**Small servo motor with angled connectors**

**Who needs it, and why**
- Builders of packaging, assembly and laboratory machines need one small driven axis that bolts to a common flange and runs from an existing servo drive.
- The motor turns endlessly both ways. Loads that could drop are held elsewhere in the machine.

**Ratings**
- 0.3 N m continuous at 4,000 rpm on a 230 V drive; 1.2 N m for short peaks.
- The drive gives at most 1 A continuous and 4 A peak per phase.
- Shaft load: 100 N across the middle of the shaft end, 40 N pushing toward the motor.
- Life 20,000 h without greasing.

**Must fit**
- Flange 55 mm square, pilot 40 j6, four M5 bolts on a 63 mm circle.
- Shaft end 9 k6 × 22 mm, with a 3 × 3 × 16 mm key.
- Two M23 × 1 connectors, for power and feedback, opening to the rear.
- The drive reads a two-pole resolver (7 V, 10 kHz) and a normally closed temperature contact.
- U-V-W turns the shaft clockwise seen from its end (IEC 60034-8).

**Limits, shipping caps off**
- At most 170 mm behind the mounting face, connectors included.
- Nothing outside the flange's square except on the connectors' side, where it may reach 70 mm above the shaft axis.
- Mass at most 1.4 kg.

**Environment**
- 40 °C air, dust and water jets: IP65.

**Business**
- 1,500 a year; a middle-priced product.
- We are a small motor works. Tooling must pay for itself at this volume, and winding and assembly are bench work.

# The design

**What the ratings ask**

0.3 N m at 4,000 rpm (419 rad/s) is 126 W. The drive's 1 A means that I need more than 0.3 N m/A, and 4 A for 1.2 N m asks the same.

The side load acts 11 mm in front of the mounting face. With bearing centres 13.5 and 89.5 mm behind it, the front bearing carries 100 × 100.5 / 76 = 132 N and the rear one 32 N.

The length limit is the hard one. Winding, two bearings, resolver and rearward connectors must share 170 mm.

**Torque in a 50 mm body**

The M5 bolts leave room for a 50 mm square body, so the stator can be 46 mm across. I choose six poles, 18 slots and a 40 mm stack with a 25 mm bore. Ferrite magnets would be cheap, but they have about a third of neodymium's remanence. The stack would grow by some 80 mm, and the motor to about 230 mm. Neodymium it is: 24 bought arcs, 2.25 mm thick.

I estimate 0.30 mWb a pole. Nine coils of 73 turns put 219 in each phase, so the torque constant is 1.5 × 3 × 219 × 0.00030 × √2 × 0.96 = 0.40 N m/A cold, and about 0.38 warm. Iron and friction, about 11 W, add 0.026 N m of drag, so rated torque takes 0.326 / 0.38 = 0.86 A and the peak 3.2 A. Back EMF at full speed is about 100 V between phases, well within the drive's reach.

The price is current density: 0.86 A in 0.355 mm wire is 8.7 A/mm². Each phase has about 5.8 Ω cold (219 turns × 0.15 m × 0.0175 / 0.099), so the warm copper gives off about 18 W. With iron and friction I estimate 29 W and a winding rise of 60 to 100 K, depending on the machine's mounting plate. A 145 °C switch sits on the rear end turns, on 1.5 mm of heat-conducting epoxy.

Cogging repeats every 20 degrees with these slots and poles. I split the rotor into four packs of 20 sheets and turn each 5 degrees on from the last. Together they cover one slot pitch, and straight magnets still fit.

Both sheets are 0.5 mm M400-50A. At 120,000 of each a year, I plan on stamping dies. Stator sheets are welded in notches sunk into their outline; rotor sheets carry six small ribs that place the magnets. A 0.25 mm glass band holds the magnets and leaves a 0.4 mm running gap.

**Keeping 325 V off the iron**

Liners, wedges, barriers and sleeves are 0.2 mm PET film faced with aramid, good for class F. Liners stand 2.5 mm past the stack at each end, and U-shaped wedges lap them by 2.5 mm. The end turns nest like iris leaves, with a barrier between neighbours of different phases. This is slow bench work, but it needs no moulds.

**Body and joints**

One piece for flange and housing would save a joint. It would also mean hollowing a 55 mm bar 92 mm long and finishing the front bearing seat at the bottom of it. I split the body into flange, housing, rear shield and cover.

The housing is hollow 6063-T6 extrusion, 85 mm long, bored in one chucking. The stator is 0.08 mm larger than its seat. At 200 °C the bore opens by about 0.19 mm and the stack drops in from the front onto a shoulder. The grip lasts until both reach about 170 °C: 0.08 / (46 × 11.6e-6) = 150 K above room temperature. Retaining compound backs it up. Evenly spread, the hoop stress is 0.08 / 46 × 69,000 = 120 MPa, against a yield of about 170 MPa. But the flats are 2 mm thick and the corners 5.5 mm, so the flats carry more. Their peak must be worked out, and the oversize cut if it passes yield.

An M5 socket head reaches in to 27.25 mm from the axis, while the housing's turned corners stand at 28.5 mm. Four scoops cut the corners to 26.5 mm there.

The flange is turned from 6061-T6 bar, the shield from a slice of solid extrusion, and the cover is milled from plate. Paint leaves seats and joint faces bare. O-rings seal both spigots and both connector feet; a sunk silicone sponge gasket seals the cover, and metal meets metal at every joint.

**Shaft and bearings**

The front 10 × 26 × 8 bearing is fixed by shoulders and circlips. The rear 8 × 22 × 7 bearing floats, so that heat can lengthen the shaft. A wave washer loads the pair with 60 N, and with at least 46 N after tolerances and growth, still above the 40 N thrust. At 132 N radial and 60 N axial, the front bearing's equivalent load is about 0.56 × 132 + 2 × 60 = 194 N. Against a 4.6 kN rating that gives some 55,000 h at full speed. Both bearings have C3 clearance, because tight seats and a warm shaft use up a normal bearing's play.

The shaft is C45. At the front bearing, 100 N × 24.5 mm bends a 10 mm section to 25 MPa. The 9.6 mm circlip groove sees 24 MPa, or about 95 MPa with a notch factor of 4; C45 bears about 250 MPa in fatigue. The lip seal runs on a hardened 15 mm sleeve with a step for a puller, so a worn track costs a sleeve and not a shaft.

**Resolver and connectors at the rear**

Between winding and bearing, the resolver could not be reached once the motor is shut. Behind the bearing it can be trimmed through the rear opening, so it goes there. Three clamps with spring washers hold its stator; a tolerance ring drives its rotor.

The connectors are bought M23 elbows with 25 mm feet. One behind the other on the shield, the front one's barrel would need at least 55 mm before the next elbow, and the motor would pass 200 mm. Side by side they end at 148 mm. At 26 mm apart, two 26 mm plug nuts would just touch; at 29 mm, two 28 mm nuts keep 1 mm between them. The shield is therefore 54 mm wide under the connectors, 4 mm more than the housing. Phase and earth leads rise through one sleeved 45 degree hole and the thermal leads through another, both walled off from the resolver. The elbow's bend opens under a hood, so pins are crimped outside and 40 mm of spare lead lies in a loop. U, V and W go to coils 1, 3 and 2 for clockwise rotation.

**Order of assembly**

1. Wind and varnish the stator, then shrink it into the housing.
2. Fit the shield, resolver stator and connectors.
3. Build and balance the rotor, and press on its rear bearing with the shaft's collar on the anvil.
4. Press the flange with its bearing onto the shaft by the inner ring, with the tail on the anvil, so no press force crosses the balls.
5. Guide the rotor in, tighten the flange, and press in the seal.
6. Lock the rotor with direct current, set the resolver to zero and close the cover.

For service, the cover gives access to the resolver. Once the resolver's rotor is pulled off, the flange comes out with the motor's rotor.

**Check against the brief**

- Continuous torque at 4,000 rpm: current met by calculation, 0.86 A of 1 A; winding temperature to be tested. In 40 °C air the worst estimate is 140 °C, only 5 K below the switch, so the least mounting plate must be worked out and named.
- Peak 1.2 N m: 3.2 A of 4 A by calculation; to be tested.
- Shaft loads: met, 95 MPa in the shaft against 250 MPa, and 46 N of preload against 40 N.
- 20,000 h: met for bearing fatigue; grease and seal lip to be tested.
- Flange, shaft end, key, resolver and temperature contact: met as drawn, 55 mm square with 40 j6 and a 63 mm circle; 9 k6 × 22 mm; 3 × 3 × 16 mm; two-pole, 7 V, 10 kHz; normally closed.
- M23 connectors: met only for plug nuts up to 28 mm. For a larger nut, one elbow must be screwed on a quarter turn outward, and then it opens to the side and breaks the width limit. Before release the buyer must agree to 28 mm as the largest nut, standing 1 mm past the flange's edge.
- Rotation: met by the wiring; to be confirmed on each motor's test run.
- Length: met, 148 of 170 mm. Height: met, 62.5 of 70 mm above the axis. Width: met; the connectors stay inside the flange's 55 mm.
- Mass: met, about 1.2 of 1.4 kg by estimate: aluminium parts 0.38, wound stator 0.33, rotor and bearings 0.24, connectors 0.16, the rest 0.11.
- IP65: to be tested. The gasket is only 1.6 mm wide between the resolver's lead channel and a cover screw.
- Price and tooling: not costed. Parts, bench hours and the dies' payback at 1,500 a year must be worked out before release.

Two more weak spots stay open. Only 1.1 mm of wall lies between the flange screws' threads and the housing bore; the tightening torque it bears is still to be worked out. The shield's square shoulders stand behind the upper two M5 bolts, so a long key for these must be ball-ended and held at about 5 degrees; I have to ask the buyer whether that will do.

design.py (build123d, millimetres) builds the pieces and their assembly, and ends with product, the parts list, where each made piece names the folder of its shop programs. Its other words: bodies: what moves as one, the first standing still; joins: how the copies of a body hold; joints: a tree, each at 0 in the pose drawn; loose: taken away before the rest moves; cables: drawn only; order: each copy with the way it comes from, and how far; show: about six seconds of the product at work; stands: false if it is held, hung or bolted down; mounted: what a wall, door or bench holds; in_place: wound, tied or threaded where it sits; yearly: how many are made in a year; spec: the ratings, loads, sizes and flows of such a product; drives: what moves each axis; tools: tool points with their payload. Part 1 of 2:

FILE: design.py
"""Brushless servo motor with a 55 mm flange: six poles, resolver, two angled M23 connectors, as shipped.

0.3 N m at 4,000 rpm on a 230 V drive. Round pieces are built about their own z, which points along the shaft.
"""
from math import atan2, cos, degrees, radians, sin, sqrt, tan

from build123d import *


# ---- Front flange, the usual 55 mm servo flange for B5 mounting. The mounting face is x = 0
FLANGE = 55
FLANGE_T = 7
FLANGE_CORNER_D = 74
PILOT_D, PILOT_H = 40, 2.5  # j6
BOLT_CIRCLE, BOLT_HOLE = 63, 5.8  # for M5
AXIS_Z = FLANGE / 2
LEAD_IN = 0.5
EDGE = 0.3

# ---- Housing
BODY = 50
HOUSING_L = 85
CORNER_D = 60
WAIST_D = 57
COLLAR_L = 15  # the corners stay full over this length at the rear
COVE_R = 10
SCOOP_R, SCOOP_DEPTH = 8, 2  # room for the heads of the mounting bolts
SCOOP_L, SCOOP_SWEEP_R, SCOOP_SWEEP = 18, 30, 22  # straight, then swept through this angle
FRONT_BORE, STATOR_SEAT, REAR_BORE = 46.2, 46, 45.2
SPIGOT_L, SPIGOT_PLAY = 5, 0.03
CORD, RING_GROOVE_W, RING_GROOVE_H, RING_GROOVE_AT = 1.5, 2, 1.2, 1.5  # O-rings, squeezed by a fifth

# ---- Rear shield and cover
SHIELD_L = 25.5
SEAT_W, SEAT_H = 54, 30  # connector seat: as wide as both feet together, and its height above the axis
COVER_T = 4.5
COVER_SPIGOT_H, COVER_PLAY = 1.2, 0.1
GASKET_T, RECESS, GASKET_PLAY = 2, 1.25, 0.2  # closed-cell sponge, sunk; 0.3 off its thickness, it is squeezed by 24 to 48% when metal meets metal
RECESS_W, RECESS_D, RECESS_CORNER_R, BOSS_R, COVER_GASKET_BORE = 48.4, 52, 1.6, 2.7, 37.4  # in the cover
FOOT_RING_BORE = 18.5  # an O-ring in a groove under each connector
HOUSING_X = -FLANGE_T
SHIELD_X = HOUSING_X - HOUSING_L
COVER_X = SHIELD_X - SHIELD_L

# ---- Screws: thread, pitch, clearance hole. The earth screw has a toothed washer, all others a removable threadlocker
M2, M25, M3 = (2, 0.4, 2.4), (2.5, 0.45, 2.9), (3, 0.5, 3.4)
TAP_PAST, DRILL_PAST = 1, 2  # thread and hole beyond a screw's tip
SCREW_NEAR, SCREW_FAR = 14, 21.5
COUNTERBORE_D = 6.5
FLANGE_SCREW_L, FLANGE_SINK = 12, 3.6
SHIELD_SCREW_L, SHIELD_SINK, SHIELD_SINK_D = 25, 6.5, 5
COVER_SCREW_L, COVER_SINK, COVER_SCREW_PITCH = 8, 2.5, 35
FOOT_SCREW_L, FOOT_SCREW_PITCH = 8, 19.8
CLAMP_SCREW_L, EARTH_SCREW_L = 6, 5

# ---- Seal, and bearings that are shielded and greased for life
SEAL_D, SEAL_W, SEAL_X = 22, 4, -2.5
SLEEVE_D = 15
SLEEVE_NECK_D, SLEEVE_NECK_L = 12.5, 1.5  # with the seal out, a puller hooks behind this step, and the shaft circlip comes free
WEB_D, WEB_T, RELIEF_D = 19, 1, 23
FRONT_BEARING, FRONT_BEARING_X = (10, 26, 8), -9.5  # 6000, the fixed bearing
REAR_BEARING, REAR_BEARING_X = (8, 22, 7), -86  # 608, floating
JOURNAL_OVER, SEAT_GRIP, FLOAT_PLAY = 0.005, 0.01, 0.01  # k5 on the shaft, M6 in the flange, H6 in the shield
SLEEVE_GRIP = 0.01  # ground to a thousandth of its bore: 150 MPa in the hard ring
BORE_CLIP = (27.2, 1.3, 1.2)  # DIN 472 26: groove diameter, groove width, thickness
SHIM = (19, 25.9, BORE_CLIP[1] - BORE_CLIP[2])  # DIN 988 19 x 26, picked to fill the play behind the outer ring
SHAFT_CLIP = (9.6, 1.1, 1)  # DIN 471 10
FRONT_HUB_D, FRONT_HUB_X = 33, -20.5
REAR_HUB_D, REAR_HUB_H = 26, 6.5  # narrower than the bore of the end turns
WAVE_GAP, WAVE_FREE, WAVE_T = 1.5, 2.6, 0.3  # 60 N, and 46 N when tolerances and heat open the gap by 0.25: more than the rated thrust
FRONT_SHOULDER_X = FRONT_BEARING_X - FRONT_BEARING[2]
REAR_BEARING_END_X = REAR_BEARING_X - REAR_BEARING[2]
FRONT_SEAT_D = FRONT_BEARING[1] - SEAT_GRIP
SLEEVE_L = -FRONT_BEARING_X - SHAFT_CLIP[2]  # it is pressed home on the circlip, and clamps it to the inner ring

# ---- Stator: 18 slots, single-layer basket winding in star
STACK_X, SHEET_T, SHEETS = -33, 0.5, 80
STACK_L = SHEETS * SHEET_T
STATOR_D, STATOR_BORE = STATOR_SEAT + 0.08, 25  # the shrink fit lasts to 170 C
SLOTS, TOOTH_W = 18, 2.2
SLOT_MOUTH, SLOT_LIP, SLOT_START, SLOT_END, SLOT_R = 1.2, 13.1, 13.5, 19.4, 0.6
WELDS, WELD_NOTCH_R = 6, 0.8
FILM_T, CUFF = 0.2, 2.5
WEDGE_LEG = 2.5  # the wedge is a U inside the liner, and laps both its legs this far
COIL_SPAN, COIL_PITCH, FIRST_COIL = 3 * 360 / SLOTS, 2 * 360 / SLOTS, 77
TURN_W, TURN_FROM, TURN_TO, TURN_PAST = 2.9, 6, 10.5, 2.5  # end turns: width, height above the stack, and length beyond the slot's middle
OUTER_TURN_R, MIDDLE_TURN_R, INNER_TURN_R = 20.1, 17.6, 14.9
NECK, NECK_FROM = (2.7, 4), 4.5  # where the wires have left the slot, and rise upright into the end turn
BARRIER_W, BARRIER_FROM, BARRIER_L = 7, 7.5, 16.5  # it starts this far along an end turn, and stands past both neighbours on every side
WRAP_R, WRAP_W, WRAP_ANGLE = 21.4, 9, 358
WRAP_SEAM, WRAP_PROUD = 262, 1  # its seam lies between two coils' outer ends; at the rear, where the bore is narrower, it stands past the end turns
SWITCH, SWITCH_R, SWITCH_ANGLE = (5, 10, 3), 16.3, -5  # it stands in the shield's trough, with like room to both walls
BED_T, BED_ANGLE = 1.5, 54  # solid insulation between the winding and the switch
SPLICE_D, SPLICE_L, SPLICE_R, SPLICE_ANGLE = 3, 8, 19.8, FIRST_COIL + 10  # it lies on a tangent between two barriers, clear of the flange's hub and the housing

# ---- Rotor: six rows of four magnets, north and south in turn, each ring turned on against cogging
POLES, RINGS, SKEW, MAGNET_ANGLE = 6, 4, 5, 50
CORE_BORE, CORE_D, GLUE_GAP, MAGNET_T, BAND_T = 12, 19.1, 0.05, 2.25, 0.25
PACK = SHEETS // RINGS  # sheets under one ring of magnets
PACK_L = PACK * SHEET_T
MAGNET_L = PACK_L - 0.2  # at most; four fit between the plates when the sheets run 2% thin
CORE_RIB_W, CORE_RIB_H, CORE_RIB_R = 1.5, 0.8, 0.25  # ribs between the magnets place them within half a degree
MAGNET_D = CORE_D + 2 * (GLUE_GAP + MAGNET_T)
PLATE_D, PLATE_T = MAGNET_D + 2 * BAND_T, 3

# ---- Shaft
SHAFT_D, SHAFT_L = 9, 22  # k6
KEY_ANGLE = 40  # how far the shaft stands turned from +y
KEY_W, KEY_L, KEY_X, KEYWAY_DEPTH = 3, 16, 11, 1.8  # DIN 6885 A
KEYWAY_W = KEY_W - 0.02  # P9
END_THREAD_L = 9  # M3 in the grinding centre
COLLAR_D, CORE_SEAT_D, NECK_D, TAIL_X = 14, CORE_BORE + 0.02, 11, -114.5
KNURL_DEPTH = 0.15  # a straight knurl raises the core seat to 12.2, and bites into sheets and plates; drawn plain
COLLAR_X = STACK_X + PLATE_T
CORE_END_X = STACK_X - STACK_L - PLATE_T - 1

# ---- Resolver, size 15, and the room round it
RESOLVER_D, RESOLVER_L, RESOLVER_X = 36.83, 16, -98
RESOLVER_SEAT, RESOLVER_ROTOR_D, RESOLVER_BORE = 36.86, 20, 8
TAIL_D = RESOLVER_BORE - 0.01  # g6: the rotor is centred on the shaft, before and behind the tolerance ring
RING_SEAT_D, RING_SEAT_L, TOLERANCE_RING_L = 6.5, 10.2, 10
RING_SEAT_X = RESOLVER_X - RESOLVER_L / 2
RESOLVER_RELIEF_D, WALL_T, WALL_HOLE = 29, 2, 13
SPACER_D, SPACER_BORE = 11.5, 8.1
CLAMP_R, CLAMP_ANGLES, CLAMP_POCKET_W = 20.6, (20, 160, 250), 5.7
CLAMP_W, CLAMP_T, CLAMP_NOSE, CLAMP_HOLE, CLAMP_CORNER_R = 5.2, 1.5, 3.6, 2.2, 0.5
LEDGE_AT, LEDGE_H, LEDGE_R = 1.6, 0.5, 1.6  # each clamp bridges from a ledge to the resolver's rim, and its screw pulls between them
CONE_WASHER, CONE_FITTED = (2.2, 5, 0.4, 0.6), 0.5  # DIN 6796: bore, outside, thickness, free height. 350 N, of which 100 K take a twelfth
CHANNEL_D, CHANNEL_Y, CHANNEL_Z, CHANNEL_L = 8, 9, 18, 15  # for the resolver's own leads
TROUGH_D, TROUGH_FLOOR = 40.6, 1.5
TROUGH_R = (TROUGH_D + REAR_HUB_D) / 4
PORT_D, PORT_DEPTH = 16, 10
LEAD_HOLE_D, LEAD_HOLE_Y, LEAD_HOLE_Z, LEAD_SLANT, LEAD_HOLE_PAST = 4.8, 10.5, 13.2, 45, 2  # a straight hole from the trough up into each port, walled off from the resolver
GROMMET_BORE, GROMMET_T, GROMMET_L, GROMMET_AT = 4, 0.5, 13, 1
LUG_T, LUG_L, LOCK_WASHER_T, EARTH_ANGLE = 0.5, 10, 0.4, 200
LUG_TURN = EARTH_ANGLE - 195  # its barrel lies along a chord of the trough
CHANNEL_ANGLE = degrees(atan2(CHANNEL_Z, CHANNEL_Y))

# ---- Angled M23 x 1 receptacles. Side by side they take plugs with nuts of 28 at most; for a larger one an elbow is screwed on a quarter turn outward
ELBOW_X, ELBOW_Y = -105, 14.5
FOOT, FOOT_T, FOOT_R = 25, 2.5, 2.6
BARREL_H, BARREL_D, BARREL_BORE, BARREL_L = 19, 23, 20, 43
HOOD_L, HOOD_R, HOOD_TOP, HOOD_FLAT = 23, 12.5, 13.5, 10
ELBOW_NECK_R, ELBOW_TUBE_R, ELBOW_ROOM_R = 11.7, 11, 9
NOTCH_R, NOTCH_RIM_R, SCALLOP_R = 3.2, 4.5, 2.7
HOOD_BEVEL, HOOD_BEVEL_X = 18, 10.3
NECK_RIB_R, NECK_SPOT_D, NECK_SPOT_Z = 0.7, 2.8, 5.5
WINDOW, WINDOW_X, CATCH_SUNK, CATCH_BITE = (2.6, 4), -19, 0.6, 0.4
RAIL, SEAM_Z, SEAM_GAP = (0.8, 1.2), BARREL_H - 1, 0.3
OPENING_X, OPENING_ANGLE, HOOD_SEAL_T, HOOD_SEAL_GAP = -3, 55, 1, 0.8  # the bend is open under the hood
INSERT_AT, INSERT_L, PIN_AT, PIN_L = 21, 12, 18, 23  # from the neck's axis
INSERT_KEY = (1.6, 0.8)  # clocks the insert and the plug
LATCH_AT, LATCH_L, LATCH_W, LATCH_BITE = 7, 2, 3, 0.3  # two noses on the insert click into a groove of the barrel
LOOP_R, LOOP_X, LOOP_Z, LOOP_SHIFT = 5.7, 0.8, 19.8, 2.1  # a loop in the bend holds 40 mm of spare lead
FOOT_Z = AXIS_Z + SEAT_H
BARREL_Z = FOOT_Z + BARREL_H

# ---- Dust caps, shaft protector, labels
CAP_X, CAP_L, CAP_D, CAP_BORE, CAP_END_T = -150.5, 20.3, 25.2, 22.7, 1.4
CAP_RIM_D, CAP_RIM_H, CAP_RIM_OFF, CAP_FLUTES = 27.6, 4.5, 0.5, 28
CAP_BEVEL, FLUTE_R, FLUTE_DEPTH = 0.7, 1.2, 0.45
EYE_D, EYE_LOBE_R, EYE_RISE = 1.5, 9, 0.5
CAP_BAND, CAP_DISC_R, CAP_BAR, CAP_RELIEF = (6, 9.5), 4.7, (2.8, 6.3), 0.4
DRAFT = 0.6
GUARD_X, GUARD_D, GUARD_BORE, GUARD_T, GUARD_NOSE = 0.3, 11.4, 8.8, 0.9, 2.5
GUARD_RIBS, RIB_H, HUMP_W, HUMP_R = 36, 0.25, 4.6, 1.2
GUARD_L = SHAFT_L - GUARD_X + GUARD_T
LABEL_SIDE, LABEL_X, LABEL_T, LABEL_R = 27, -16.3, 0.1, 1.5
RATING_PLATE, RATING_X = (60, 22), -45

UP = (Align.CENTER, Align.CENTER, Align.MIN)
DOWN = (Align.CENTER, Align.CENTER, Align.MAX)


def polar(r, angle):
    return r * cos(radians(angle)), r * sin(radians(angle))


def corners(a, b):
    return [(a, b), (-a, b), (-a, -b), (a, -b)]


BOLT_HOLES = [polar(BOLT_CIRCLE / 2, 45 + 90 * k) for k in range(4)]
FLANGE_SCREWS = corners(SCREW_NEAR, SCREW_FAR)
SHIELD_SCREWS = corners(SCREW_FAR, SCREW_NEAR)
COVER_SCREWS = corners(COVER_SCREW_PITCH / 2, COVER_SCREW_PITCH / 2)
FOOT_SCREWS = corners(FOOT_SCREW_PITCH / 2, FOOT_SCREW_PITCH / 2)
CLAMPS = [polar(CLAMP_R, angle) for angle in CLAMP_ANGLES]
EARTH_POINT = polar(TROUGH_R, EARTH_ANGLE)
POWER_PINS = {pin: polar(4.6, angle) for pin, angle in {1: 45, 4: 135, 2: 225, 3: 315}.items()}
SIGNAL_PINS = {pin: polar(6.25, 130 - 40 * pin) for pin in range(1, 10)}

# How far each screw enters its thread
FLANGE_GRIP = FLANGE_SCREW_L - (FLANGE_T - FLANGE_SINK)
SHIELD_GRIP = SHIELD_SCREW_L - (SHIELD_L - SHIELD_SINK)
COVER_GRIP = COVER_SCREW_L - (COVER_T - COVER_SINK)
FOOT_GRIP = FOOT_SCREW_L - FOOT_T
CLAMP_GRIP = CLAMP_SCREW_L - CONE_FITTED - CLAMP_T - LEDGE_H
EARTH_GRIP = EARTH_SCREW_L - LUG_T - LOCK_WASHER_T

# Steps inside the rear shield, from its joint face
POCKET_Z = REAR_BEARING_END_X - WAVE_GAP - SHIELD_X
RESOLVER_Z = RESOLVER_X - SHIELD_X
LEDGE_Z = RESOLVER_Z - RESOLVER_L
CLAMP_Z = LEDGE_Z + LEDGE_H
PORT_Z = ELBOW_X - SHIELD_X
LEAD_HOLES = [Pos(side * LEAD_HOLE_Y, LEAD_HOLE_Z, TROUGH_FLOOR) * Rot(LEAD_SLANT + 180, 0, 0) for side in (-1, 1)]  # z points from the trough to the port
FOOT_RING_R = (FOOT_RING_BORE + CORD) / 2 + 0.2


def half_section(points):
    """The section of a round piece from (radius, z) points."""
    with BuildSketch(Plane.XZ) as section:
        Polygon(*points, align=None)
    return section.sketch


def curved_strip(r, thickness, length, angle):
    with BuildPart(mode=Mode.PRIVATE) as strip:
        revolve(half_section([(r, 0), (r + thickness, 0), (r + thickness, length), (r, length)]), revolution_arc=angle)
    return strip.part


def tapped_hole(thread, grip):
    """A blind tapped hole below z = 0: thread, tap drill and its point."""
    d, pitch, _ = thread
    core, tapped, drilled = (d - pitch) / 2, grip + TAP_PAST, grip + DRILL_PAST
    with BuildPart(mode=Mode.PRIVATE) as hole:
        revolve(half_section([(0, 0), (d / 2, 0), (d / 2, -tapped), (core, -tapped), (core, -drilled), (0, -drilled - core * tan(radians(31)))]))
    return hole.part


def body_outline():
    with BuildSketch() as outline:
        Rectangle(BODY, BODY)
        Circle(CORNER_D / 2, mode=Mode.INTERSECT)
    return outline.sketch


def spigot(bore, z, way):
    """Outline of a spigot with its O-ring groove and lead-in, from its root at z."""
    r, groove = (bore - SPIGOT_PLAY) / 2, bore / 2 - RING_GROOVE_H
    near, far = RING_GROOVE_AT, RING_GROOVE_AT + RING_GROOVE_W
    steps = [(r, 0), (r, near), (groove, near), (groove, far), (r, far), (r, SPIGOT_L - LEAD_IN), (r - LEAD_IN, SPIGOT_L)]
    return [(radius, z + way * along) for radius, along in steps]


# ======================================================================== housing pieces
def make_front_flange():
    corner, pilot, hub = FLANGE_CORNER_D / 2, PILOT_D / 2, FRONT_HUB_D / 2
    seat, seal, seal_floor = FRONT_SEAT_D / 2, SEAL_D / 2, SEAL_X - SEAL_W
    with BuildPart() as flange:
        revolve(half_section([
            (seal + EDGE, PILOT_H), (pilot - LEAD_IN, PILOT_H), (pilot, PILOT_H - LEAD_IN), (pilot, 0),
            (corner - LEAD_IN, 0), (corner, -LEAD_IN), (corner, -FLANGE_T), *spigot(FRONT_BORE, -FLANGE_T, -1),
            (hub, -FLANGE_T - SPIGOT_L), (hub, FRONT_HUB_X + LEAD_IN), (hub - LEAD_IN, FRONT_HUB_X),
            (seat + LEAD_IN, FRONT_HUB_X), (seat, FRONT_HUB_X + LEAD_IN),
            (seat, FRONT_SHOULDER_X - BORE_CLIP[1]), (BORE_CLIP[0] / 2, FRONT_SHOULDER_X - BORE_CLIP[1]),
            (BORE_CLIP[0] / 2, FRONT_SHOULDER_X), (seat, FRONT_SHOULDER_X), (seat, FRONT_BEARING_X),
            (RELIEF_D / 2, FRONT_BEARING_X), (RELIEF_D / 2, seal_floor - WEB_T), (WEB_D / 2, seal_floor - WEB_T),
            (WEB_D / 2, seal_floor), (seal, seal_floor), (seal, PILOT_H - 2 * EDGE)]))
        Box(FLANGE, FLANGE, FLANGE, mode=Mode.INTERSECT)
        with Locations(*BOLT_HOLES):
            CounterSinkHole(BOLT_HOLE / 2, BOLT_HOLE / 2 + EDGE, FLANGE_T, 90)
        with Locations(*FLANGE_SCREWS):
            CounterSinkHole(COUNTERBORE_D / 2, COUNTERBORE_D / 2 + EDGE, FLANGE_SINK, 90)
            Hole(M3[2] / 2, FLANGE_T)
    return flange.part


COVE_L = sqrt(COVE_R ** 2 - (COVE_R - (CORNER_D - WAIST_D) / 2) ** 2)
SCOOP_AXIS_R = WAIST_D / 2 - SCOOP_DEPTH + SCOOP_R
SEAT_FROM_Z = STACK_X - HOUSING_X + 1
SEAT_TO_Z = STACK_X - STACK_L - HOUSING_X


def scoop():
    """One scoop, on +x: straight from the front, then swept out of the corner."""
    with BuildPart(mode=Mode.PRIVATE) as cutter:
        with BuildSketch(Plane.XY.offset(-SCOOP_L)) as section:
            with Locations((SCOOP_AXIS_R, 0)):
                Circle(SCOOP_R)
        extrude(section.sketch, SCOOP_L + 1)
        revolve(section.sketch, Axis((SCOOP_AXIS_R + SCOOP_SWEEP_R, 0, -SCOOP_L), (0, -1, 0)), SCOOP_SWEEP)
    return cutter.part


def make_housing():
    cove_end = COLLAR_L - HOUSING_L
    front, seat, rear = FRONT_BORE / 2, STATOR_SEAT / 2, REAR_BORE / 2
    with BuildPart() as housing:
        extrude(body_outline(), -HOUSING_L)
        with BuildSketch(Plane.XZ):  # the corners are turned down, and run out in a cove
            with BuildLine():
                Polyline((CORNER_D / 2, cove_end), (BODY, cove_end), (BODY, 0), (WAIST_D / 2, 0), (WAIST_D / 2, cove_end + COVE_L))
                RadiusArc((WAIST_D / 2, cove_end + COVE_L), (CORNER_D / 2, cove_end), -COVE_R)
            make_face()
        revolve(mode=Mode.SUBTRACT)
        revolve(half_section([
            (0, 0), (front + EDGE, 0), (front, -2 * EDGE), (front, SEAT_FROM_Z + LEAD_IN), (seat, SEAT_FROM_Z), (seat, SEAT_TO_Z),
            (rear, SEAT_TO_Z - (seat - rear)), (rear, 2 * EDGE - HOUSING_L), (rear + EDGE, -HOUSING_L), (0, -HOUSING_L)]), mode=Mode.SUBTRACT)
        with PolarLocations(0, 4, 45):
            add(scoop(), mode=Mode.SUBTRACT)
        with Locations(*FLANGE_SCREWS):
            add(tapped_hole(M3, FLANGE_GRIP), mode=Mode.SUBTRACT)
        with Locations(*[Pos(x, y, -HOUSING_L) * Rot(180, 0, 0) for x, y in SHIELD_SCREWS]):
            add(tapped_hole(M25, SHIELD_GRIP), mode=Mode.SUBTRACT)
    return housing.part


def make_rear_shield():
    hub, pocket, seat = REAR_HUB_D / 2, (REAR_BEARING[1] + FLOAT_PLAY) / 2, RESOLVER_SEAT / 2
    with BuildPart() as shield:
        with BuildSketch():
            add(body_outline())
            Rectangle(SEAT_W, SEAT_H, align=(Align.CENTER, Align.MIN))
        extrude(amount=-SHIELD_L)
        revolve(half_section([(0, 0), *spigot(REAR_BORE, 0, 1), (hub, SPIGOT_L), (hub, REAR_HUB_H), (0, REAR_HUB_H)]))
        revolve(half_section([  # bearing pocket, wall and resolver seat
            (0, REAR_HUB_H), (pocket + LEAD_IN, REAR_HUB_H), (pocket, REAR_HUB_H - LEAD_IN), (pocket, POCKET_Z),
            (WALL_HOLE / 2, POCKET_Z), (WALL_HOLE / 2, POCKET_Z - WALL_T), (RESOLVER_RELIEF_D / 2, POCKET_Z - WALL_T),
            (RESOLVER_RELIEF_D / 2, RESOLVER_Z), (seat, RESOLVER_Z), (seat, LEAD_IN - SHIELD_L), (seat + LEAD_IN, -SHIELD_L),
            (0, -SHIELD_L)]), mode=Mode.SUBTRACT)
        with BuildSketch(Plane.XY.offset(TROUGH_FLOOR)):  # trough for the leads
            Circle(TROUGH_D / 2)
            Circle(hub, mode=Mode.SUBTRACT)
        extrude(amount=SPIGOT_L, mode=Mode.SUBTRACT)
        with Locations(*[place * Pos(0, 0, -LEAD_HOLE_PAST) for place in LEAD_HOLES]):
            Cylinder(LEAD_HOLE_D / 2, SHIELD_L, align=UP, mode=Mode.SUBTRACT)
        with Locations((*EARTH_POINT, TROUGH_FLOOR)):
            add(tapped_hole(M3, EARTH_GRIP), mode=Mode.SUBTRACT)

        rear = lambda points, z=-SHIELD_L: [Pos(x, y, z) * Rot(180, 0, 0) for x, y in points]
        with Locations(*rear([(CHANNEL_Y, CHANNEL_Z)])):  # the resolver's lead outlet slides in along this channel
            Cylinder(CHANNEL_D / 2, CHANNEL_L, align=DOWN, mode=Mode.SUBTRACT)
        with Locations(*rear(SHIELD_SCREWS)):
            CounterBoreHole(M25[2] / 2, SHIELD_SINK_D / 2, SHIELD_SINK, SHIELD_L)
        with Locations(*rear(COVER_SCREWS)):
            add(tapped_hole(M3, COVER_GRIP), mode=Mode.SUBTRACT)
        with BuildSketch(Plane.XY.offset(LEDGE_Z)):  # pockets that keep the resolver's clamps from turning
            with Locations(*[Rot(0, 0, angle) * Pos(CLAMP_R / 2, 0) for angle in CLAMP_ANGLES]):
                SlotCenterToCenter(CLAMP_R, CLAMP_POCKET_W)
        extrude(amount=-SHIELD_L, mode=Mode.SUBTRACT)
        with BuildSketch(Plane.XY.offset(LEDGE_Z)):
            with Locations(*[Rot(0, 0, angle) * Pos(CLAMP_R + LEDGE_AT, 0) for angle in CLAMP_ANGLES]):
                RectangleRounded(CLAMP_R / 2, CLAMP_POCKET_W - 0.2, LEDGE_R, align=(Align.MAX, Align.CENTER))
        extrude(amount=LEDGE_H, mode=Mode.SUBTRACT)
        with Locations(*rear(CLAMPS, CLAMP_Z)):
            add(tapped_hole(M2, CLAMP_GRIP), mode=Mode.SUBTRACT)

        with Locations(*[Pos(side * ELBOW_Y, SEAT_H, PORT_Z) * Rot(-90, 0, 0) for side in (-1, 1)]):
            CounterSinkHole(PORT_D / 2, PORT_D / 2 + EDGE, PORT_DEPTH, 90)
            add(curved_strip(FOOT_RING_R - RING_GROOVE_W / 2, RING_GROOVE_W, -RING_GROOVE_H, 360), mode=Mode.SUBTRACT)
            with Locations(*FOOT_SCREWS):
                add(tapped_hole(M25, FOOT_GRIP), mode=Mode.SUBTRACT)
    return shield.part


COVER_SPIGOT_D = RESOLVER_SEAT - COVER_PLAY


def recess_outline(inset=0):
    """The gasket's room in the cover: round the lead channel and the clamp pockets, and inside the screws."""
    with BuildSketch() as outline:
        Rectangle(RECESS_W - 2 * inset, RECESS_W - 2 * inset)
        Circle(RECESS_D / 2 - inset, mode=Mode.INTERSECT)
        with Locations(*COVER_SCREWS):
            Circle(BOSS_R + inset, mode=Mode.SUBTRACT)
        fillet(outline.vertices(), RECESS_CORNER_R - inset)
    return outline.sketch


def make_rear_cover():
    with BuildPart() as cover:
        extrude(body_outline(), -COVER_T)
        extrude(recess_outline(), -RECESS, mode=Mode.SUBTRACT)
        with Locations((0, 0, -RECESS)):
            Cylinder(COVER_SPIGOT_D / 2, RECESS + COVER_SPIGOT_H, align=UP)
        chamfer(cover.edges().sort_by(Axis.Z)[-1], EDGE)
        with Locations(*[Pos(x, y, -COVER_T) * Rot(180, 0, 0) for x, y in COVER_SCREWS]):
            CounterSinkHole(COUNTERBORE_D / 2, COUNTERBORE_D / 2 + EDGE, COVER_SINK, 90)
            Hole(M3[2] / 2, COVER_T)
    return cover.part


def make_cover_gasket():
    with BuildPart() as gasket:
        with BuildSketch():
            add(recess_outline(GASKET_PLAY))
            Circle(COVER_GASKET_BORE / 2, mode=Mode.SUBTRACT)
        extrude(amount=GASKET_T)
    return gasket.part


def make_resolver_clamp():
    """A strap whose nose, toward -x, lies on the resolver's rim; its screw, tightened to 0.14 N m, presses it through a spring washer"""
    with BuildPart() as clamp:
        with BuildSketch() as outline:
            Circle(CLAMP_W / 2)
            Rectangle(CLAMP_NOSE, CLAMP_W, align=(Align.MAX, Align.CENTER))
            fillet(outline.vertices().group_by(Axis.X)[0], CLAMP_CORNER_R)
            Circle(CLAMP_HOLE / 2, mode=Mode.SUBTRACT)
        extrude(amount=CLAMP_T)
    return clamp.part


# ======================================================================== stator
SLOT_LEAN = 180 / SLOTS


def slot_half_width(u, inset=0):
    """Half the width of the slot on +x, at u from the axis; the teeth are parallel."""
    return u * tan(radians(SLOT_LEAN)) - (TOOTH_W / 2 + inset) / cos(radians(SLOT_LEAN))


def slot_section(start, inset=0):
    """The slot from start outward, less inset on both sides and at the outer end."""
    end = SLOT_END - inset
    near, far = slot_half_width(start, inset), slot_half_width(end, inset)
    with BuildSketch() as section:
        Polygon((start, -near), (end, -far), (end, far), (start, near), align=None)
        fillet(section.vertices().group_by(Axis.X)[-1], SLOT_R - inset)
    return section.sketch


def make_stator_sheet():
    mouth, shoulder, inside = SLOT_MOUTH / 2, slot_half_width(SLOT_START), STATOR_BORE / 2 - 1
    with BuildSketch() as slot:
        add(slot_section(SLOT_START))
        Polygon((inside, -mouth), (SLOT_LIP, -mouth), (SLOT_START, -shoulder), (SLOT_START, shoulder), (SLOT_LIP, mouth), (inside, mouth), align=None)
    with BuildPart() as sheet:
        with BuildSketch():
            Circle(STATOR_D / 2)
            Circle(STATOR_BORE / 2, mode=Mode.SUBTRACT)
            with PolarLocations(0, SLOTS):
                add(slot.sketch, mode=Mode.SUBTRACT)
            with PolarLocations(STATOR_D / 2, WELDS, SLOT_LEAN):  # the weld beads lie sunk in these notches
                Circle(WELD_NOTCH_R, mode=Mode.SUBTRACT)
        extrude(amount=SHEET_T)
    return sheet.part


LINER_L = STACK_L + 2 * CUFF
WEDGE_END = SLOT_START + WEDGE_LEG
WEDGE_R = FILM_T  # inside its two folds


def make_slot_liner():
    with BuildPart() as liner:
        with BuildSketch():
            add(slot_section(SLOT_START))
            add(slot_section(SLOT_START - 1, FILM_T), mode=Mode.SUBTRACT)
        extrude(amount=LINER_L)
    return liner.part


def wedge_section(inset=0):
    """The inner end of the lined slot, as far as the wedge's legs reach, less inset on its three closed sides."""
    start = SLOT_START + inset
    near, far = slot_half_width(start, FILM_T + inset), slot_half_width(WEDGE_END, FILM_T + inset)
    with BuildSketch() as section:
        Polygon((start, -near), (WEDGE_END, -far), (WEDGE_END, far), (start, near), align=None)
        fillet(section.vertices().group_by(Axis.X)[0], WEDGE_R + FILM_T - inset)
    return section.sketch


def make_slot_wedge():
    """Shuts the slot's mouth, and keeps the wires off the teeth and out of the running gap."""
    with BuildPart() as wedge:
        with BuildSketch():
            add(wedge_section())
            add(wedge_section(FILM_T), mode=Mode.SUBTRACT)
        extrude(amount=LINER_L)
    return wedge.part


# Each end turn is one arc from the outside to the inside, so that the nine nest like the leaves of an iris
TURN_LINE = Edge.make_three_point_arc(polar(OUTER_TURN_R, 0), polar(MIDDLE_TURN_R, COIL_SPAN / 2), polar(INNER_TURN_R, COIL_SPAN))
TURN_R, TURN_L, TURN_CENTRE = TURN_LINE.radius, TURN_LINE.length, TURN_LINE.arc_center
TURN_START = degrees(atan2(-TURN_CENTRE.Y, OUTER_TURN_R - TURN_CENTRE.X))
BARRIER_R, BARRIER_ANGLE = TURN_R + TURN_W / 2, degrees(BARRIER_L / TURN_R)


def along_turn(length):
    """At the centre of an end turn's arc, with x toward the place that lies this far along it."""
    return Pos(TURN_CENTRE) * Rot(0, 0, TURN_START + degrees(length / TURN_R))


def make_coil():
    """Its end turns are pressed to size inside the winding sleeve."""
    top, knee = STACK_L / 2, CUFF + 0.1
    with BuildSketch() as side:
        add(slot_section(WEDGE_END, FILM_T))
        add(wedge_section(FILM_T))
    with BuildSketch() as neck:
        Rectangle(*NECK)
        fillet(neck.vertices().group_by(Axis.X)[-1], SLOT_R)
    turn = curved_strip(TURN_R - TURN_W / 2, TURN_W, TURN_TO - TURN_FROM, degrees((TURN_L + 2 * TURN_PAST) / TURN_R))
    with BuildPart() as coil:
        add(Pos(0, 0, top + TURN_FROM) * along_turn(-TURN_PAST) * turn)
        fillet(coil.edges().filter_by(Axis.Z), 1)
        fillet(coil.faces().sort_by(Axis.Z)[-1].edges(), 0.9)
        for angle, along in ((0, 0), (COIL_SPAN, TURN_L)):
            upright = Pos(0, 0, top + NECK_FROM) * along_turn(along) * Pos(TURN_R, 0) * neck.sketch
            extrude(Rot(0, 0, angle) * side.sketch, top + knee, dir=(0, 0, 1))
            loft([Rot(0, 0, angle) * Pos(0, 0, top + knee) * slot_section(SLOT_START + FILM_T, FILM_T), upright], ruled=True)
            extrude(upright, TURN_FROM - NECK_FROM, dir=(0, 0, 1))
        Cylinder(WRAP_R, 2 * STACK_L, mode=Mode.INTERSECT)
        mirror(about=Plane.XY)
    return coil.part


def make_phase_barrier():
    """Lies on the back of one end turn, between it and the next, which is of another phase."""
    return curved_strip(BARRIER_R, FILM_T, BARRIER_W, BARRIER_ANGLE)


def make_winding_sleeve():
    return curved_strip(WRAP_R, FILM_T, WRAP_W, WRAP_ANGLE)


COILS = [FIRST_COIL + COIL_PITCH * k for k in range(SLOTS // 2)]
BARRIER_PLACES = [Rot(0, 0, angle) * along_turn(BARRIER_FROM) for angle in COILS]
BARRIER_PROUD = NECK_FROM + BARRIER_W - TURN_TO


def make_switch_bed():
    """Epoxy below z = 0, on the rear end turns and over their barriers' edges: it leads heat to the switch and parts it from the wires."""
    inside = INNER_TURN_R - TURN_W / 2
    with BuildPart() as bed:
        add(Rot(0, 0, SWITCH_ANGLE - BED_ANGLE / 2) * curved_strip(inside, WRAP_R - inside, -BED_T, BED_ANGLE))
        with Locations(*[place * Pos(0, 0, -BARRIER_PROUD) for place in BARRIER_PLACES]):
            add(make_phase_barrier(), mode=Mode.SUBTRACT)
    return bed.part


def make_thermal_switch():
    with BuildPart() as switch:
        Box(*SWITCH, align=DOWN)
        fillet(switch.edges().filter_by(Axis.Y), 0.8)
    return switch.part


def make_star_splice():
    with BuildPart() as splice:
        Box(SPLICE_D, SPLICE_L, SPLICE_D, align=UP)
        fillet(splice.edges().filter_by(Axis.Y), 0.8)
    return splice.part


# ======================================================================== rotor
END_D, FRONT_JOURNAL_D, REAR_JOURNAL_D = (d + JOURNAL_OVER for d in (SHAFT_D, FRONT_BEARING[0], REAR_BEARING[0]))
CENTRE_SINK_D = 3.4
JOURNAL_END_X = REAR_BEARING_END_X - LEAD_IN
RING_SEAT_FROM, RING_SEAT_TO = RING_SEAT_X + RING_SEAT_L / 2, RING_SEAT_X - RING_SEAT_L / 2


def make_shaft():
    end, front, rear, core = END_D / 2, FRONT_JOURNAL_D / 2, REAR_JOURNAL_D / 2, CORE_SEAT_D / 2
    groove, tail = FRONT_BEARING_X + SHAFT_CLIP[1], TAIL_D / 2
    with BuildPart() as shaft:
        revolve(half_section([
            (0, SHAFT_L), (end - LEAD_IN, SHAFT_L), (end, SHAFT_L - LEAD_IN), (end, 0), (front - EDGE / 2, 0), (front, -LEAD_IN),
            (front, groove), (SHAFT_CLIP[0] / 2, groove), (SHAFT_CLIP[0] / 2, FRONT_BEARING_X), (front, FRONT_BEARING_X),
            (front, FRONT_SHOULDER_X), (COLLAR_D / 2, FRONT_SHOULDER_X), (COLLAR_D / 2, COLLAR_X), (core, COLLAR_X),
            (core, CORE_END_X), (NECK_D / 2, CORE_END_X - 2), (NECK_D / 2, REAR_BEARING_X), (rear, REAR_BEARING_X),
            (rear, JOURNAL_END_X), (tail, JOURNAL_END_X), (tail, RING_SEAT_FROM), (RING_SEAT_D / 2, RING_SEAT_FROM), (RING_SEAT_D / 2, RING_SEAT_TO),
            (tail, RING_SEAT_TO), (tail, TAIL_X + LEAD_IN), (tail - LEAD_IN, TAIL_X), (0, TAIL_X)]))
        with BuildSketch(Plane.YZ.offset(SHAFT_D / 2 - KEYWAY_DEPTH)):
            with Locations((0, KEY_X)):
                SlotOverall(KEY_L, KEYWAY_W, rotation=90)
        extrude(amount=KEY_W, mode=Mode.SUBTRACT)
        with Locations((0, 0, SHAFT_L)):
            add(tapped_hole(M3, END_THREAD_L - TAP_PAST), mode=Mode.SUBTRACT)
        with Locations((0, 0, SHAFT_L), Pos(0, 0, TAIL_X) * Rot(180, 0, 0)):  # 60 degree centres for grinding
            Cone(0, CENTRE_SINK_D / 2, CENTRE_SINK_D / 2 / tan(radians(30)), align=DOWN, mode=Mode.SUBTRACT)
    return shaft.part


def make_key():
    with BuildPart() as key:
        with BuildSketch(Plane.YZ):
            SlotOverall(KEY_L, KEY_W, rotation=90)
        extrude(amount=KEY_W)
    return key.part


def bush(bore, outside, length, inside_edge, outside_edge):
    """A plain ring on z = 0 with its edges chamfered."""
    a, b, i, o = bore / 2, outside / 2, inside_edge, outside_edge
    with BuildPart() as ring:
        revolve(half_section([(a + i, 0), (b - o, 0), (b, o), (b, length - o), (b - o, length), (a + i, length), (a, length - i), (a, i)]))
    return ring.part


SLEEVE_BORE = FRONT_JOURNAL_D - SLEEVE_GRIP
SPACER_L = REAR_BEARING_END_X - RESOLVER_X


def make_seal_sleeve():
    """The outer end lies on z = 0."""
    with BuildPart() as sleeve:
        add(bush(SLEEVE_BORE, SLEEVE_NECK_D, SLEEVE_L, EDGE, EDGE))
        add(bush(SLEEVE_BORE + 2 * EDGE, SLEEVE_D, SLEEVE_L - SLEEVE_NECK_L, EDGE, EDGE))
    return sleeve.part


def make_balancing_plate():
    return bush(CORE_BORE, PLATE_D, PLATE_T, EDGE, EDGE)


def make_resolver_spacer():
    return bush(SPACER_BORE, SPACER_D, SPACER_L, EDGE, EDGE)


def rotor_outline():
    """A rib stands in each gap between two magnets."""
    with BuildSketch() as outline:
        Circle(CORE_D / 2)
        with PolarLocations(CORE_D / 2, POLES, (MAGNET_ANGLE + 360 / POLES) / 2):
            RectangleRounded(2 * CORE_RIB_H, CORE_RIB_W, CORE_RIB_R)
    return outline.sketch


def make_rotor_sheet():
    with BuildPart() as sheet:
        with BuildSketch():
            add(rotor_outline())
            Circle(CORE_BORE / 2, mode=Mode.SUBTRACT)
        extrude(amount=SHEET_T)
    return sheet.part


def make_magnet():
    return curved_strip(CORE_D / 2 + GLUE_GAP, MAGNET_T, MAGNET_L, MAGNET_ANGLE)


def make_rotor_band():
    return curved_strip(MAGNET_D / 2, BAND_T, STACK_L, 360)


# ======================================================================== bought standard parts, their insides
BALLS = 7


def race(size):
    """The radius on which the balls run, and their own."""
    return (size[0] + size[1]) / 4, 0.145 * (size[1] - size[0])


def race_d(size):
    return size[0] + 0.3 * (size[1] - size[0])


def make_inner_ring(size):
    pitch, ball = race(size)
    with BuildPart() as ring:
        add(bush(size[0], race_d(size), size[2], EDGE, 0.1))
        with Locations((0, 0, size[2] / 2)):
            Torus(pitch, ball + 0.02, mode=Mode.SUBTRACT)
    return ring.part


def make_outer_ring(size):
    """With the balls and both shields, which lie a little below the rings' faces."""
    bore, outside, width = size
    pitch, ball = race(size)
    with BuildPart() as ring:
        add(bush(outside - 0.22 * (outside - bore), outside, width, 0.1, EDGE))
        with Locations((0, 0, width / 2)):
            Cylinder(outside / 2 - 1, width - 2 * EDGE)
            Cylinder(race_d(size) / 2 + 0.1, width, mode=Mode.SUBTRACT)
            with PolarLocations(pitch, BALLS):
                Sphere(ball, rotation=(0, 90, 0))
    return ring.part


def make_bore_circlip():
    with BuildPart() as clip:
        with BuildSketch():
            Circle(BORE_CLIP[0] / 2)
            with Locations((0, 0.6)):
                Circle(11.4, mode=Mode.SUBTRACT)
            with PolarLocations(11.2, 2, 72, 72):
                Circle(1.9)
                Circle(1, mode=Mode.SUBTRACT)
            with Locations((0, 12)):
                Rectangle(4, 6, mode=Mode.SUBTRACT)
        extrude(amount=BORE_CLIP[2])
    return clip.part


def make_bearing_shim():
    bore, outside, thickness = SHIM
    return curved_strip(bore / 2, (outside - bore) / 2, thickness, 360)


def make_shaft_circlip():
    with BuildPart() as clip:
        with BuildSketch():
            with Locations((0, -0.4)):
                Circle(6.2)
            with PolarLocations(6.5, 2, 72, 72):
                Circle(1.5)
                Circle(0.75, mode=Mode.SUBTRACT)
            Circle(SHAFT_CLIP[0] / 2, mode=Mode.SUBTRACT)
            with Locations((0, 6)):
                Rectangle(1.2, 6, mode=Mode.SUBTRACT)
        extrude(amount=SHAFT_CLIP[2])
    return clip.part


def make_wave_washer():
    """Three waves, pressed down from WAVE_FREE to WAVE_GAP; drawn 0.2 into the bearing and into the shield."""
    rise = (WAVE_GAP - WAVE_T) / 2 + 0.2
    rims = [Edge.make_spline([Vector(*polar(r, a), rise * cos(radians(3 * a)) - WAVE_T / 2) for a in range(0, 360, 10)], periodic=True) for r in (8.2, 10.8)]
    with BuildPart() as washer:
        add(Solid.extrude(Face.make_surface_from_curves(*rims), (0, 0, WAVE_T)))
    return washer.part


def make_shaft_seal():
    """The closed side looks out; the lip is drawn as it presses on the sleeve."""
    lip, rim = SLEEVE_D / 2 - 0.1, SEAL_D / 2 + 0.05
    with BuildPart() as seal:
        revolve(half_section([
            (rim - EDGE, 0), (rim, -EDGE), (rim, EDGE - SEAL_W), (rim - EDGE, -SEAL_W), (rim - 1, -SEAL_W), (rim - 1, -1.2), (lip + 1.3, -1.2),
            (lip + 1.5, -3.5), (lip + 0.6, -3.5), (lip, -2.9), (lip, -2.6), (lip + 0.6, -1.2), (lip + 0.6, -EDGE), (lip + 0.9, 0)]))
    return seal.part


def make_o_ring(r):
    with BuildPart() as ring:
        Torus(r, CORD / 2)
    return ring.part

def make_resolver_stator():
    r, bore = RESOLVER_D / 2, RESOLVER_ROTOR_D / 2 + EDGE
    with BuildPart() as stator:
        revolve(half_section([
            (bore, -1), (r - 3, -1), (r - 3, 0), (r - EDGE, 0), (r, -EDGE), (r, -2), (r - 1, -2), (r - 1, -4), (r, -4), (r, -RESOLVER_L),
            (r - 3, -RESOLVER_L), (r - 3, 1 - RESOLVER_L), (bore, 1 - RESOLVER_L)]))
        with Locations(Rot(0, 0, CHANNEL_ANGLE) * Pos(r, 0, -8.5)):  # outlet of its six leads
            Box(1.6, 4, 7)
    return stator.part


def make_resolver_rotor():
    r = RESOLVER_ROTOR_D / 2
    with BuildPart() as rotor:
        add(bush(RESOLVER_BORE, SPACER_D + 1.5, RESOLVER_L, EDGE, EDGE))
        with Locations((0, 0, 4.5), (0, 0, 11.5)):  # rotary transformer and wound core
            add(Pos(0, 0, -3) * bush(SPACER_D, 2 * r, 6, EDGE, LEAD_IN))
        Box(2 * r, 2, 0.7, align=UP, mode=Mode.SUBTRACT)  # a slot clocks it on the press and turns it on its ring; a puller takes the groove
        with Locations((0, 0, 0.8)):
            add(curved_strip(SPACER_D / 2, 1, 0.7, 360), mode=Mode.SUBTRACT)
    return rotor.part


def make_tolerance_ring():
    r, crest = RING_SEAT_D / 2, RESOLVER_BORE / 2 + 0.02
    with BuildPart() as ring:
        with BuildSketch():
            Circle(r + 0.2)
            with PolarLocations(crest - 0.8, 9, 20):
                Circle(0.8)
            with PolarLocations(crest - 0.8, 9, 20):
                Circle(0.6, mode=Mode.SUBTRACT)
            Circle(r - 0.02, mode=Mode.SUBTRACT)
            with Locations((r, 0)):
                Rectangle(2, 0.5, mode=Mode.SUBTRACT)
        extrude(amount=TOLERANCE_RING_L)
    return ring.part


def make_clamp_washer():
    """Drawn at its free height, which the screw presses down to CONE_FITTED."""
    bore, outside, thickness, free = CONE_WASHER
    with BuildPart() as washer:
        revolve(half_section([(bore / 2, free - thickness), (outside / 2, 0), (outside / 2, thickness), (bore / 2, free)]))
    return washer.part


def make_lead_grommet():
    return curved_strip(GROMMET_BORE / 2, GROMMET_T, GROMMET_L, 360)


def make_lock_washer():
    """Its twisted teeth are drawn as the screw presses them flat."""
    with BuildPart() as washer:
        with BuildSketch():
            Circle(3)
            Circle(1.6, mode=Mode.SUBTRACT)
            with PolarLocations(3, 6):
                Rectangle(1.4, 1.2, mode=Mode.SUBTRACT)
        extrude(amount=LOCK_WASHER_T)
    return washer.part


def make_earth_lug():
    with BuildPart() as lug:
        with BuildSketch():
            Circle(2.5)
            Rectangle(1.6, LUG_L, align=(Align.CENTER, Align.MIN))
            Circle(1.6, mode=Mode.SUBTRACT)
        extrude(amount=LUG_T)
        with BuildSketch(Plane.XZ.offset(-LUG_L)):
            with Locations((0, 1.05)):
                Circle(1)
        extrude(amount=4)
    return lug.part


def make_screw(thread, length, head_d, head_h, drive, across):
    """The head stands on z = 0, with a hexagon socket, a hexalobular socket or a cross recess."""
    r, tip = thread[0] / 2, 0.6 * thread[1]
    with BuildPart() as screw:
        revolve(half_section([(0, -length), (r - tip, -length), (r, tip - length), (r, 0), (head_d / 2, 0), (head_d / 2, head_h), (0, head_h)]))
        fillet(screw.edges().filter_by(GeomType.CIRCLE).sort_by(Axis.Z)[-1], {"hexagon": 0.1, "hexalobular": 0.25, "cross": 0.5}[drive] * head_h)
        with BuildSketch(Plane.XY.offset(head_h)):
            if drive == "hexagon":
                RegularPolygon(across / 2, 6, major_radius=False)
            elif drive == "hexalobular":
                Circle(across / 2)
                with PolarLocations(0.55 * across, 6):
                    Circle(0.19 * across, mode=Mode.SUBTRACT)
            else:
                Rectangle(across, across / 4)
                Rectangle(across / 4, across)
        extrude(amount=-0.55 * head_h, mode=Mode.SUBTRACT)
    return screw.part


# ======================================================================== bought connectors: foot on z = 0, barrel toward -x
BARREL_PLANE = Plane((0, 0, BARREL_H), x_dir=(0, 1, 0), z_dir=(1, 0, 0))
REAR_FOOT_SCREWS = [(x, y) for x, y in FOOT_SCREWS if x < 0]
FRONT_FOOT_SCREWS = [(x, y) for x, y in FOOT_SCREWS if x > 0]


def fluted_section(inset=0):
    """Across the barrel: narrow flutes below the seam, wider ones above it, and a hollow shoulder up to the flat on top."""
    side = [polar(HOOD_R + 0.15 - inset, a) for a in (*range(-85, 0, 10), 12, 26, 40)] + [(8.2 - inset, 10.6 - inset), (HOOD_FLAT / 2, HOOD_TOP - inset)]
    points = side + [(-y, z) for y, z in reversed(side)]
    with BuildSketch(BARREL_PLANE.offset(-HOOD_L)) as section:
        with BuildLine():
            for a, b in zip(points, points[1:] + points[:1]):
                if min(a[1], b[1]) > 11 or inset:
                    Line(a, b)
                else:
                    SagittaArc(a, b, 0.15)
        make_face()
    return section.sketch


def elbow_tube(r, length):
    """Neck and barrel of radius r, mitred where they meet."""
    with BuildPart(mode=Mode.PRIVATE) as tube:
        with BuildLine(Plane.XZ):
            Polyline((0, 0), (0, BARREL_H), (-length, BARREL_H))
        with BuildSketch():
            Circle(r)
        sweep(transition=Transition.RIGHT)
    return tube.part


OPENING = Plane((OPENING_X, 0, BARREL_H + ELBOW_TUBE_R), x_dir=(0, 1, 0), z_dir=(sin(radians(OPENING_ANGLE)), 0, cos(radians(OPENING_ANGLE))))
WINDOW_FROM, WINDOW_TO = WINDOW_X - WINDOW[0] / 2, WINDOW_X + WINDOW[0] / 2
CATCH_Z = BARREL_H + HOOD_TOP - CATCH_SUNK


def open_tube(length, gap=0):
    """The elbow's tube with the outside of its bend cut away."""
    with BuildPart(mode=Mode.PRIVATE) as tube:
        add(elbow_tube(ELBOW_TUBE_R, length))
        split(bisect_by=OPENING.offset(gap), keep=Keep.BOTTOM)
    return tube.part


def lead_passage():
    with BuildPart(mode=Mode.PRIVATE) as passage:
        add(elbow_tube(ELBOW_ROOM_R, BARREL_L))
        with Locations(*[(x, y, FOOT_T + 1) for x, y in REAR_FOOT_SCREWS]):
            Cylinder(NOTCH_R + 1, 2 * BARREL_H, align=UP, mode=Mode.SUBTRACT)
    return passage.part


def above_seam(gap):
    """The hood's side of the seam, which runs along the barrel and then sweeps down the neck."""
    level, low, front = SEAM_Z + gap, 7 + gap, HOOD_R + 1
    with BuildPart(mode=Mode.PRIVATE) as room:
        with BuildSketch(Plane.XZ):
            with BuildLine():
                Polyline((front, low), (front, 2 * BARREL_H), (-HOOD_L, 2 * BARREL_H), (-HOOD_L, level), (-3, level))
                SagittaArc((-3, level), (front, low), 0.8)
            make_face()
        extrude(amount=FOOT, both=True)
    return room.part


def screw_notches():
    """Room for the foot screws' heads, and for the driver at the rear pair."""
    with BuildPart(mode=Mode.PRIVATE) as notches:
        with Locations(*[(x, y, FOOT_T) for x, y in REAR_FOOT_SCREWS]):
            Cylinder(NOTCH_R, 2 * BARREL_H, align=UP)
        with Locations(*[(x, y, FOOT_T) for x, y in FRONT_FOOT_SCREWS]):
            Cylinder(SCALLOP_R, 11, align=UP)
    return notches.part


def make_elbow():
    collar, barrel, bore = HOOD_R - 0.2, BARREL_D / 2, BARREL_BORE / 2
    with BuildPart() as elbow:
        extrude(fluted_section(), HOOD_L - 1)
        Cylinder(ELBOW_NECK_R, BARREL_H, align=UP)
        with Locations((-ELBOW_NECK_R, 0, 0)):  # rib under the barrel
            Cylinder(NECK_RIB_R, BARREL_H, align=UP)
        add(above_seam(-SEAM_GAP), mode=Mode.SUBTRACT)
        add(open_tube(HOOD_L))
        with Locations(*[(-HOOD_L, side * ELBOW_TUBE_R, SEAM_Z - SEAM_GAP) for side in (-1, 1)]):  # grooves for the hood's rails
            Box(2 * HOOD_L, 2 * RAIL[0], RAIL[1] + SEAM_GAP + 0.1, align=(Align.MIN, Align.CENTER, Align.MIN), mode=Mode.SUBTRACT)
        with BuildSketch(Plane.XZ):  # the catch, with its ramp toward the oncoming hood
            Polygon((WINDOW_FROM, BARREL_H), (WINDOW_TO - 0.2, BARREL_H), (WINDOW_TO - 0.2, CATCH_Z - 1.5 * CATCH_BITE), (WINDOW_FROM + 0.8, CATCH_Z), (WINDOW_FROM, CATCH_Z), align=None)
        extrude(amount=WINDOW[1] / 2 - 0.2, both=True)
        with Locations(*[Pos(0, side * ELBOW_NECK_R, NECK_SPOT_Z) * Rot(90, 0, 0) for side in (-1, 1)]):
            Cylinder(NECK_SPOT_D / 2, 2 * EDGE, mode=Mode.SUBTRACT)
        with BuildSketch():
            RectangleRounded(FOOT, FOOT, FOOT_R)
        extrude(amount=FOOT_T)
        with BuildSketch(Plane.XY.offset(BARREL_H)):  # collar, and barrel with its M23 x 1 thread
            Polygon((-HOOD_L, 0), (-HOOD_L, collar), (-HOOD_L - 1, collar), (-HOOD_L - 1, barrel - 0.6), (-HOOD_L - 2.5, barrel - 0.6), (-HOOD_L - 2.5, barrel),
                    (LEAD_IN - BARREL_L, barrel), (-BARREL_L, barrel - LEAD_IN), (-BARREL_L, 0), align=None)
        revolve(axis=Axis((0, 0, BARREL_H), (1, 0, 0)))
        add(lead_passage(), mode=Mode.SUBTRACT)
        with BuildSketch(BARREL_PLANE.offset(-INSERT_AT)):
            Circle(bore)
            with Locations((0, bore)):
                Rectangle(INSERT_KEY[0], 2 * INSERT_KEY[1], mode=Mode.SUBTRACT)
        extrude(amount=-BARREL_L, mode=Mode.SUBTRACT)
        with Locations(BARREL_PLANE.offset(-INSERT_AT - LATCH_AT).location):
            add(curved_strip(bore - 0.1, LATCH_BITE + 0.2, -LATCH_L, 360), mode=Mode.SUBTRACT)
        add(screw_notches(), mode=Mode.SUBTRACT)
        with Locations(*FOOT_SCREWS):
            Hole(M25[2] / 2, FOOT_T)
    return elbow.part


def make_hood():
    """The lid of the bend: it slides on from the front, on two rails, until the catch stands in its window."""
    top = BARREL_H + HOOD_TOP
    with BuildPart(mode=Mode.PRIVATE) as rims:  # a shallow step round each notch
        with Locations(*[(x, y, BARREL_H + 1) for x, y in REAR_FOOT_SCREWS]):
            Cylinder(NOTCH_RIM_R, BARREL_H, align=UP)
        extrude(fluted_section(0.6), HOOD_L, mode=Mode.SUBTRACT)
    with BuildPart() as hood:
        extrude(fluted_section(), HOOD_L + HOOD_R)
        with Locations((-3, 0, 0)):
            Box(FOOT, FOOT + 2, BARREL_H, align=(Align.MIN, Align.CENTER, Align.MIN))
        with BuildSketch():  # the front is round about the neck
            Circle(HOOD_R)
            x, y = polar(HOOD_R, 87)
            Polygon((x, -y), (x, y), (-HOOD_L, y + (HOOD_L + x) * tan(radians(3))), (-HOOD_L, -y - (HOOD_L + x) * tan(radians(3))), align=None)
        extrude(amount=2 * BARREL_H, mode=Mode.INTERSECT)
        add(above_seam(0), mode=Mode.INTERSECT)
        split(bisect_by=Plane(Pos(HOOD_BEVEL_X, 0, top) * Rot(0, HOOD_BEVEL, 0)), keep=Keep.BOTTOM)
        add(open_tube(HOOD_L + 1, HOOD_SEAL_GAP), mode=Mode.SUBTRACT)
        add(lead_passage(), mode=Mode.SUBTRACT)
        Box(HOOD_L, 2 * ELBOW_TUBE_R + 0.2, SEAM_Z, align=(Align.MAX, Align.CENTER, Align.MIN), mode=Mode.SUBTRACT)
        with Locations(*[(-HOOD_L, side * ELBOW_TUBE_R, SEAM_Z) for side in (-1, 1)]):
            Box(HOOD_L + OPENING_X, 2 * RAIL[0] - 0.2, RAIL[1], align=(Align.MIN, Align.CENTER, Align.MIN))
        add(screw_notches(), mode=Mode.SUBTRACT)
        add(rims.part, mode=Mode.SUBTRACT)
        with Locations((WINDOW_X, 0, BARREL_H)):  # the window, and the way to it for the catch
            Box(*WINDOW, HOOD_TOP, align=UP, mode=Mode.SUBTRACT)
            Box(HOOD_L, WINDOW[1], CATCH_Z - CATCH_BITE - BARREL_H, align=(Align.MAX, Align.CENTER, Align.MIN), mode=Mode.SUBTRACT)
    return hood.part


def make_hood_seal():
    """Lies round the opening; drawn as thick as it is before the hood squeezes it"""
    with BuildPart(mode=Mode.PRIVATE) as rim:
        add(elbow_tube(ELBOW_TUBE_R - 0.3, HOOD_L))
        add(elbow_tube(ELBOW_ROOM_R + 0.2, HOOD_L), mode=Mode.SUBTRACT)
    with BuildPart() as seal:
        add(rim.part)
        split(bisect_by=OPENING.offset((HOOD_SEAL_GAP - HOOD_SEAL_T) / 2), keep=Keep.TOP)
        split(bisect_by=OPENING.offset((HOOD_SEAL_GAP + HOOD_SEAL_T) / 2), keep=Keep.BOTTOM)
    return seal.part


def make_barrel_ring():
    with BuildPart() as ring:
        Torus(BARREL_D / 2 + 0.1, 0.7)
    return ring.part


def make_insert(holes):
    """holes: (diameter, places) for each size of contact"""
    r, latch_end = BARREL_BORE / 2, -LATCH_AT - LATCH_L
    with BuildPart() as insert:
        Cylinder(r, INSERT_L, align=DOWN)
        chamfer(insert.edges().filter_by(GeomType.CIRCLE), EDGE)
        with BuildPart(mode=Mode.PRIVATE) as noses:
            Cone(r + LATCH_BITE, r - 0.05, LATCH_L, align=UP)
            Box(3 * r, LATCH_W, LATCH_L, align=UP, mode=Mode.INTERSECT)
        add(Pos(0, 0, latch_end) * noses.part)
        with Locations((0, r)):
            Box(INSERT_KEY[0] + 0.1, 2 * INSERT_KEY[1] + 0.1, INSERT_L, align=DOWN, mode=Mode.SUBTRACT)
        for d, places in holes:
            with Locations(*places):
                Hole(d / 2)
    return insert.part


def make_pin(d):
    """A turned crimp pin: its barrel stops on the back of the insert, and its barb clicks out in front"""
    shank, barrel_l = d / 2 + 0.4, INSERT_AT - PIN_AT
    with BuildPart() as pin:
        Cylinder(shank + EDGE, barrel_l, align=DOWN)
        Cylinder(shank, barrel_l + INSERT_L, align=DOWN)
        with Locations((0, 0, -barrel_l - INSERT_L)):
            Cone(shank - 0.1, shank + EDGE, 1, align=DOWN)
        Cylinder(d / 2, PIN_L, align=DOWN)
        fillet(pin.edges().sort_by(Axis.Z)[0], 0.4 * d)
    return pin.part


# ======================================================================== caps and labels
def cap_rim(inset):
    """The grip, set off toward the eye for a tether: flutes, and two hollows for finger and thumb."""
    r = CAP_RIM_D / 2 - inset
    flutes = [360 * k / CAP_FLUTES for k in range(CAP_FLUTES)]
    with BuildSketch() as rim:
        with Locations((CAP_RIM_OFF, 0)):
            Circle(r)
            with Locations((r + EYE_RISE - EYE_LOBE_R, 0)):
                Circle(EYE_LOBE_R)
            with Locations(*[polar(r + FLUTE_R - FLUTE_DEPTH, a) for a in flutes if 25 < a < 335 and abs(a % 180 - 90) > 20]):
                Circle(FLUTE_R, mode=Mode.SUBTRACT)
        with PolarLocations(CAP_D / 2 + 0.05 + r, 2, 90):
            Circle(CAP_RIM_D / 2, mode=Mode.SUBTRACT)
    return rim.sketch
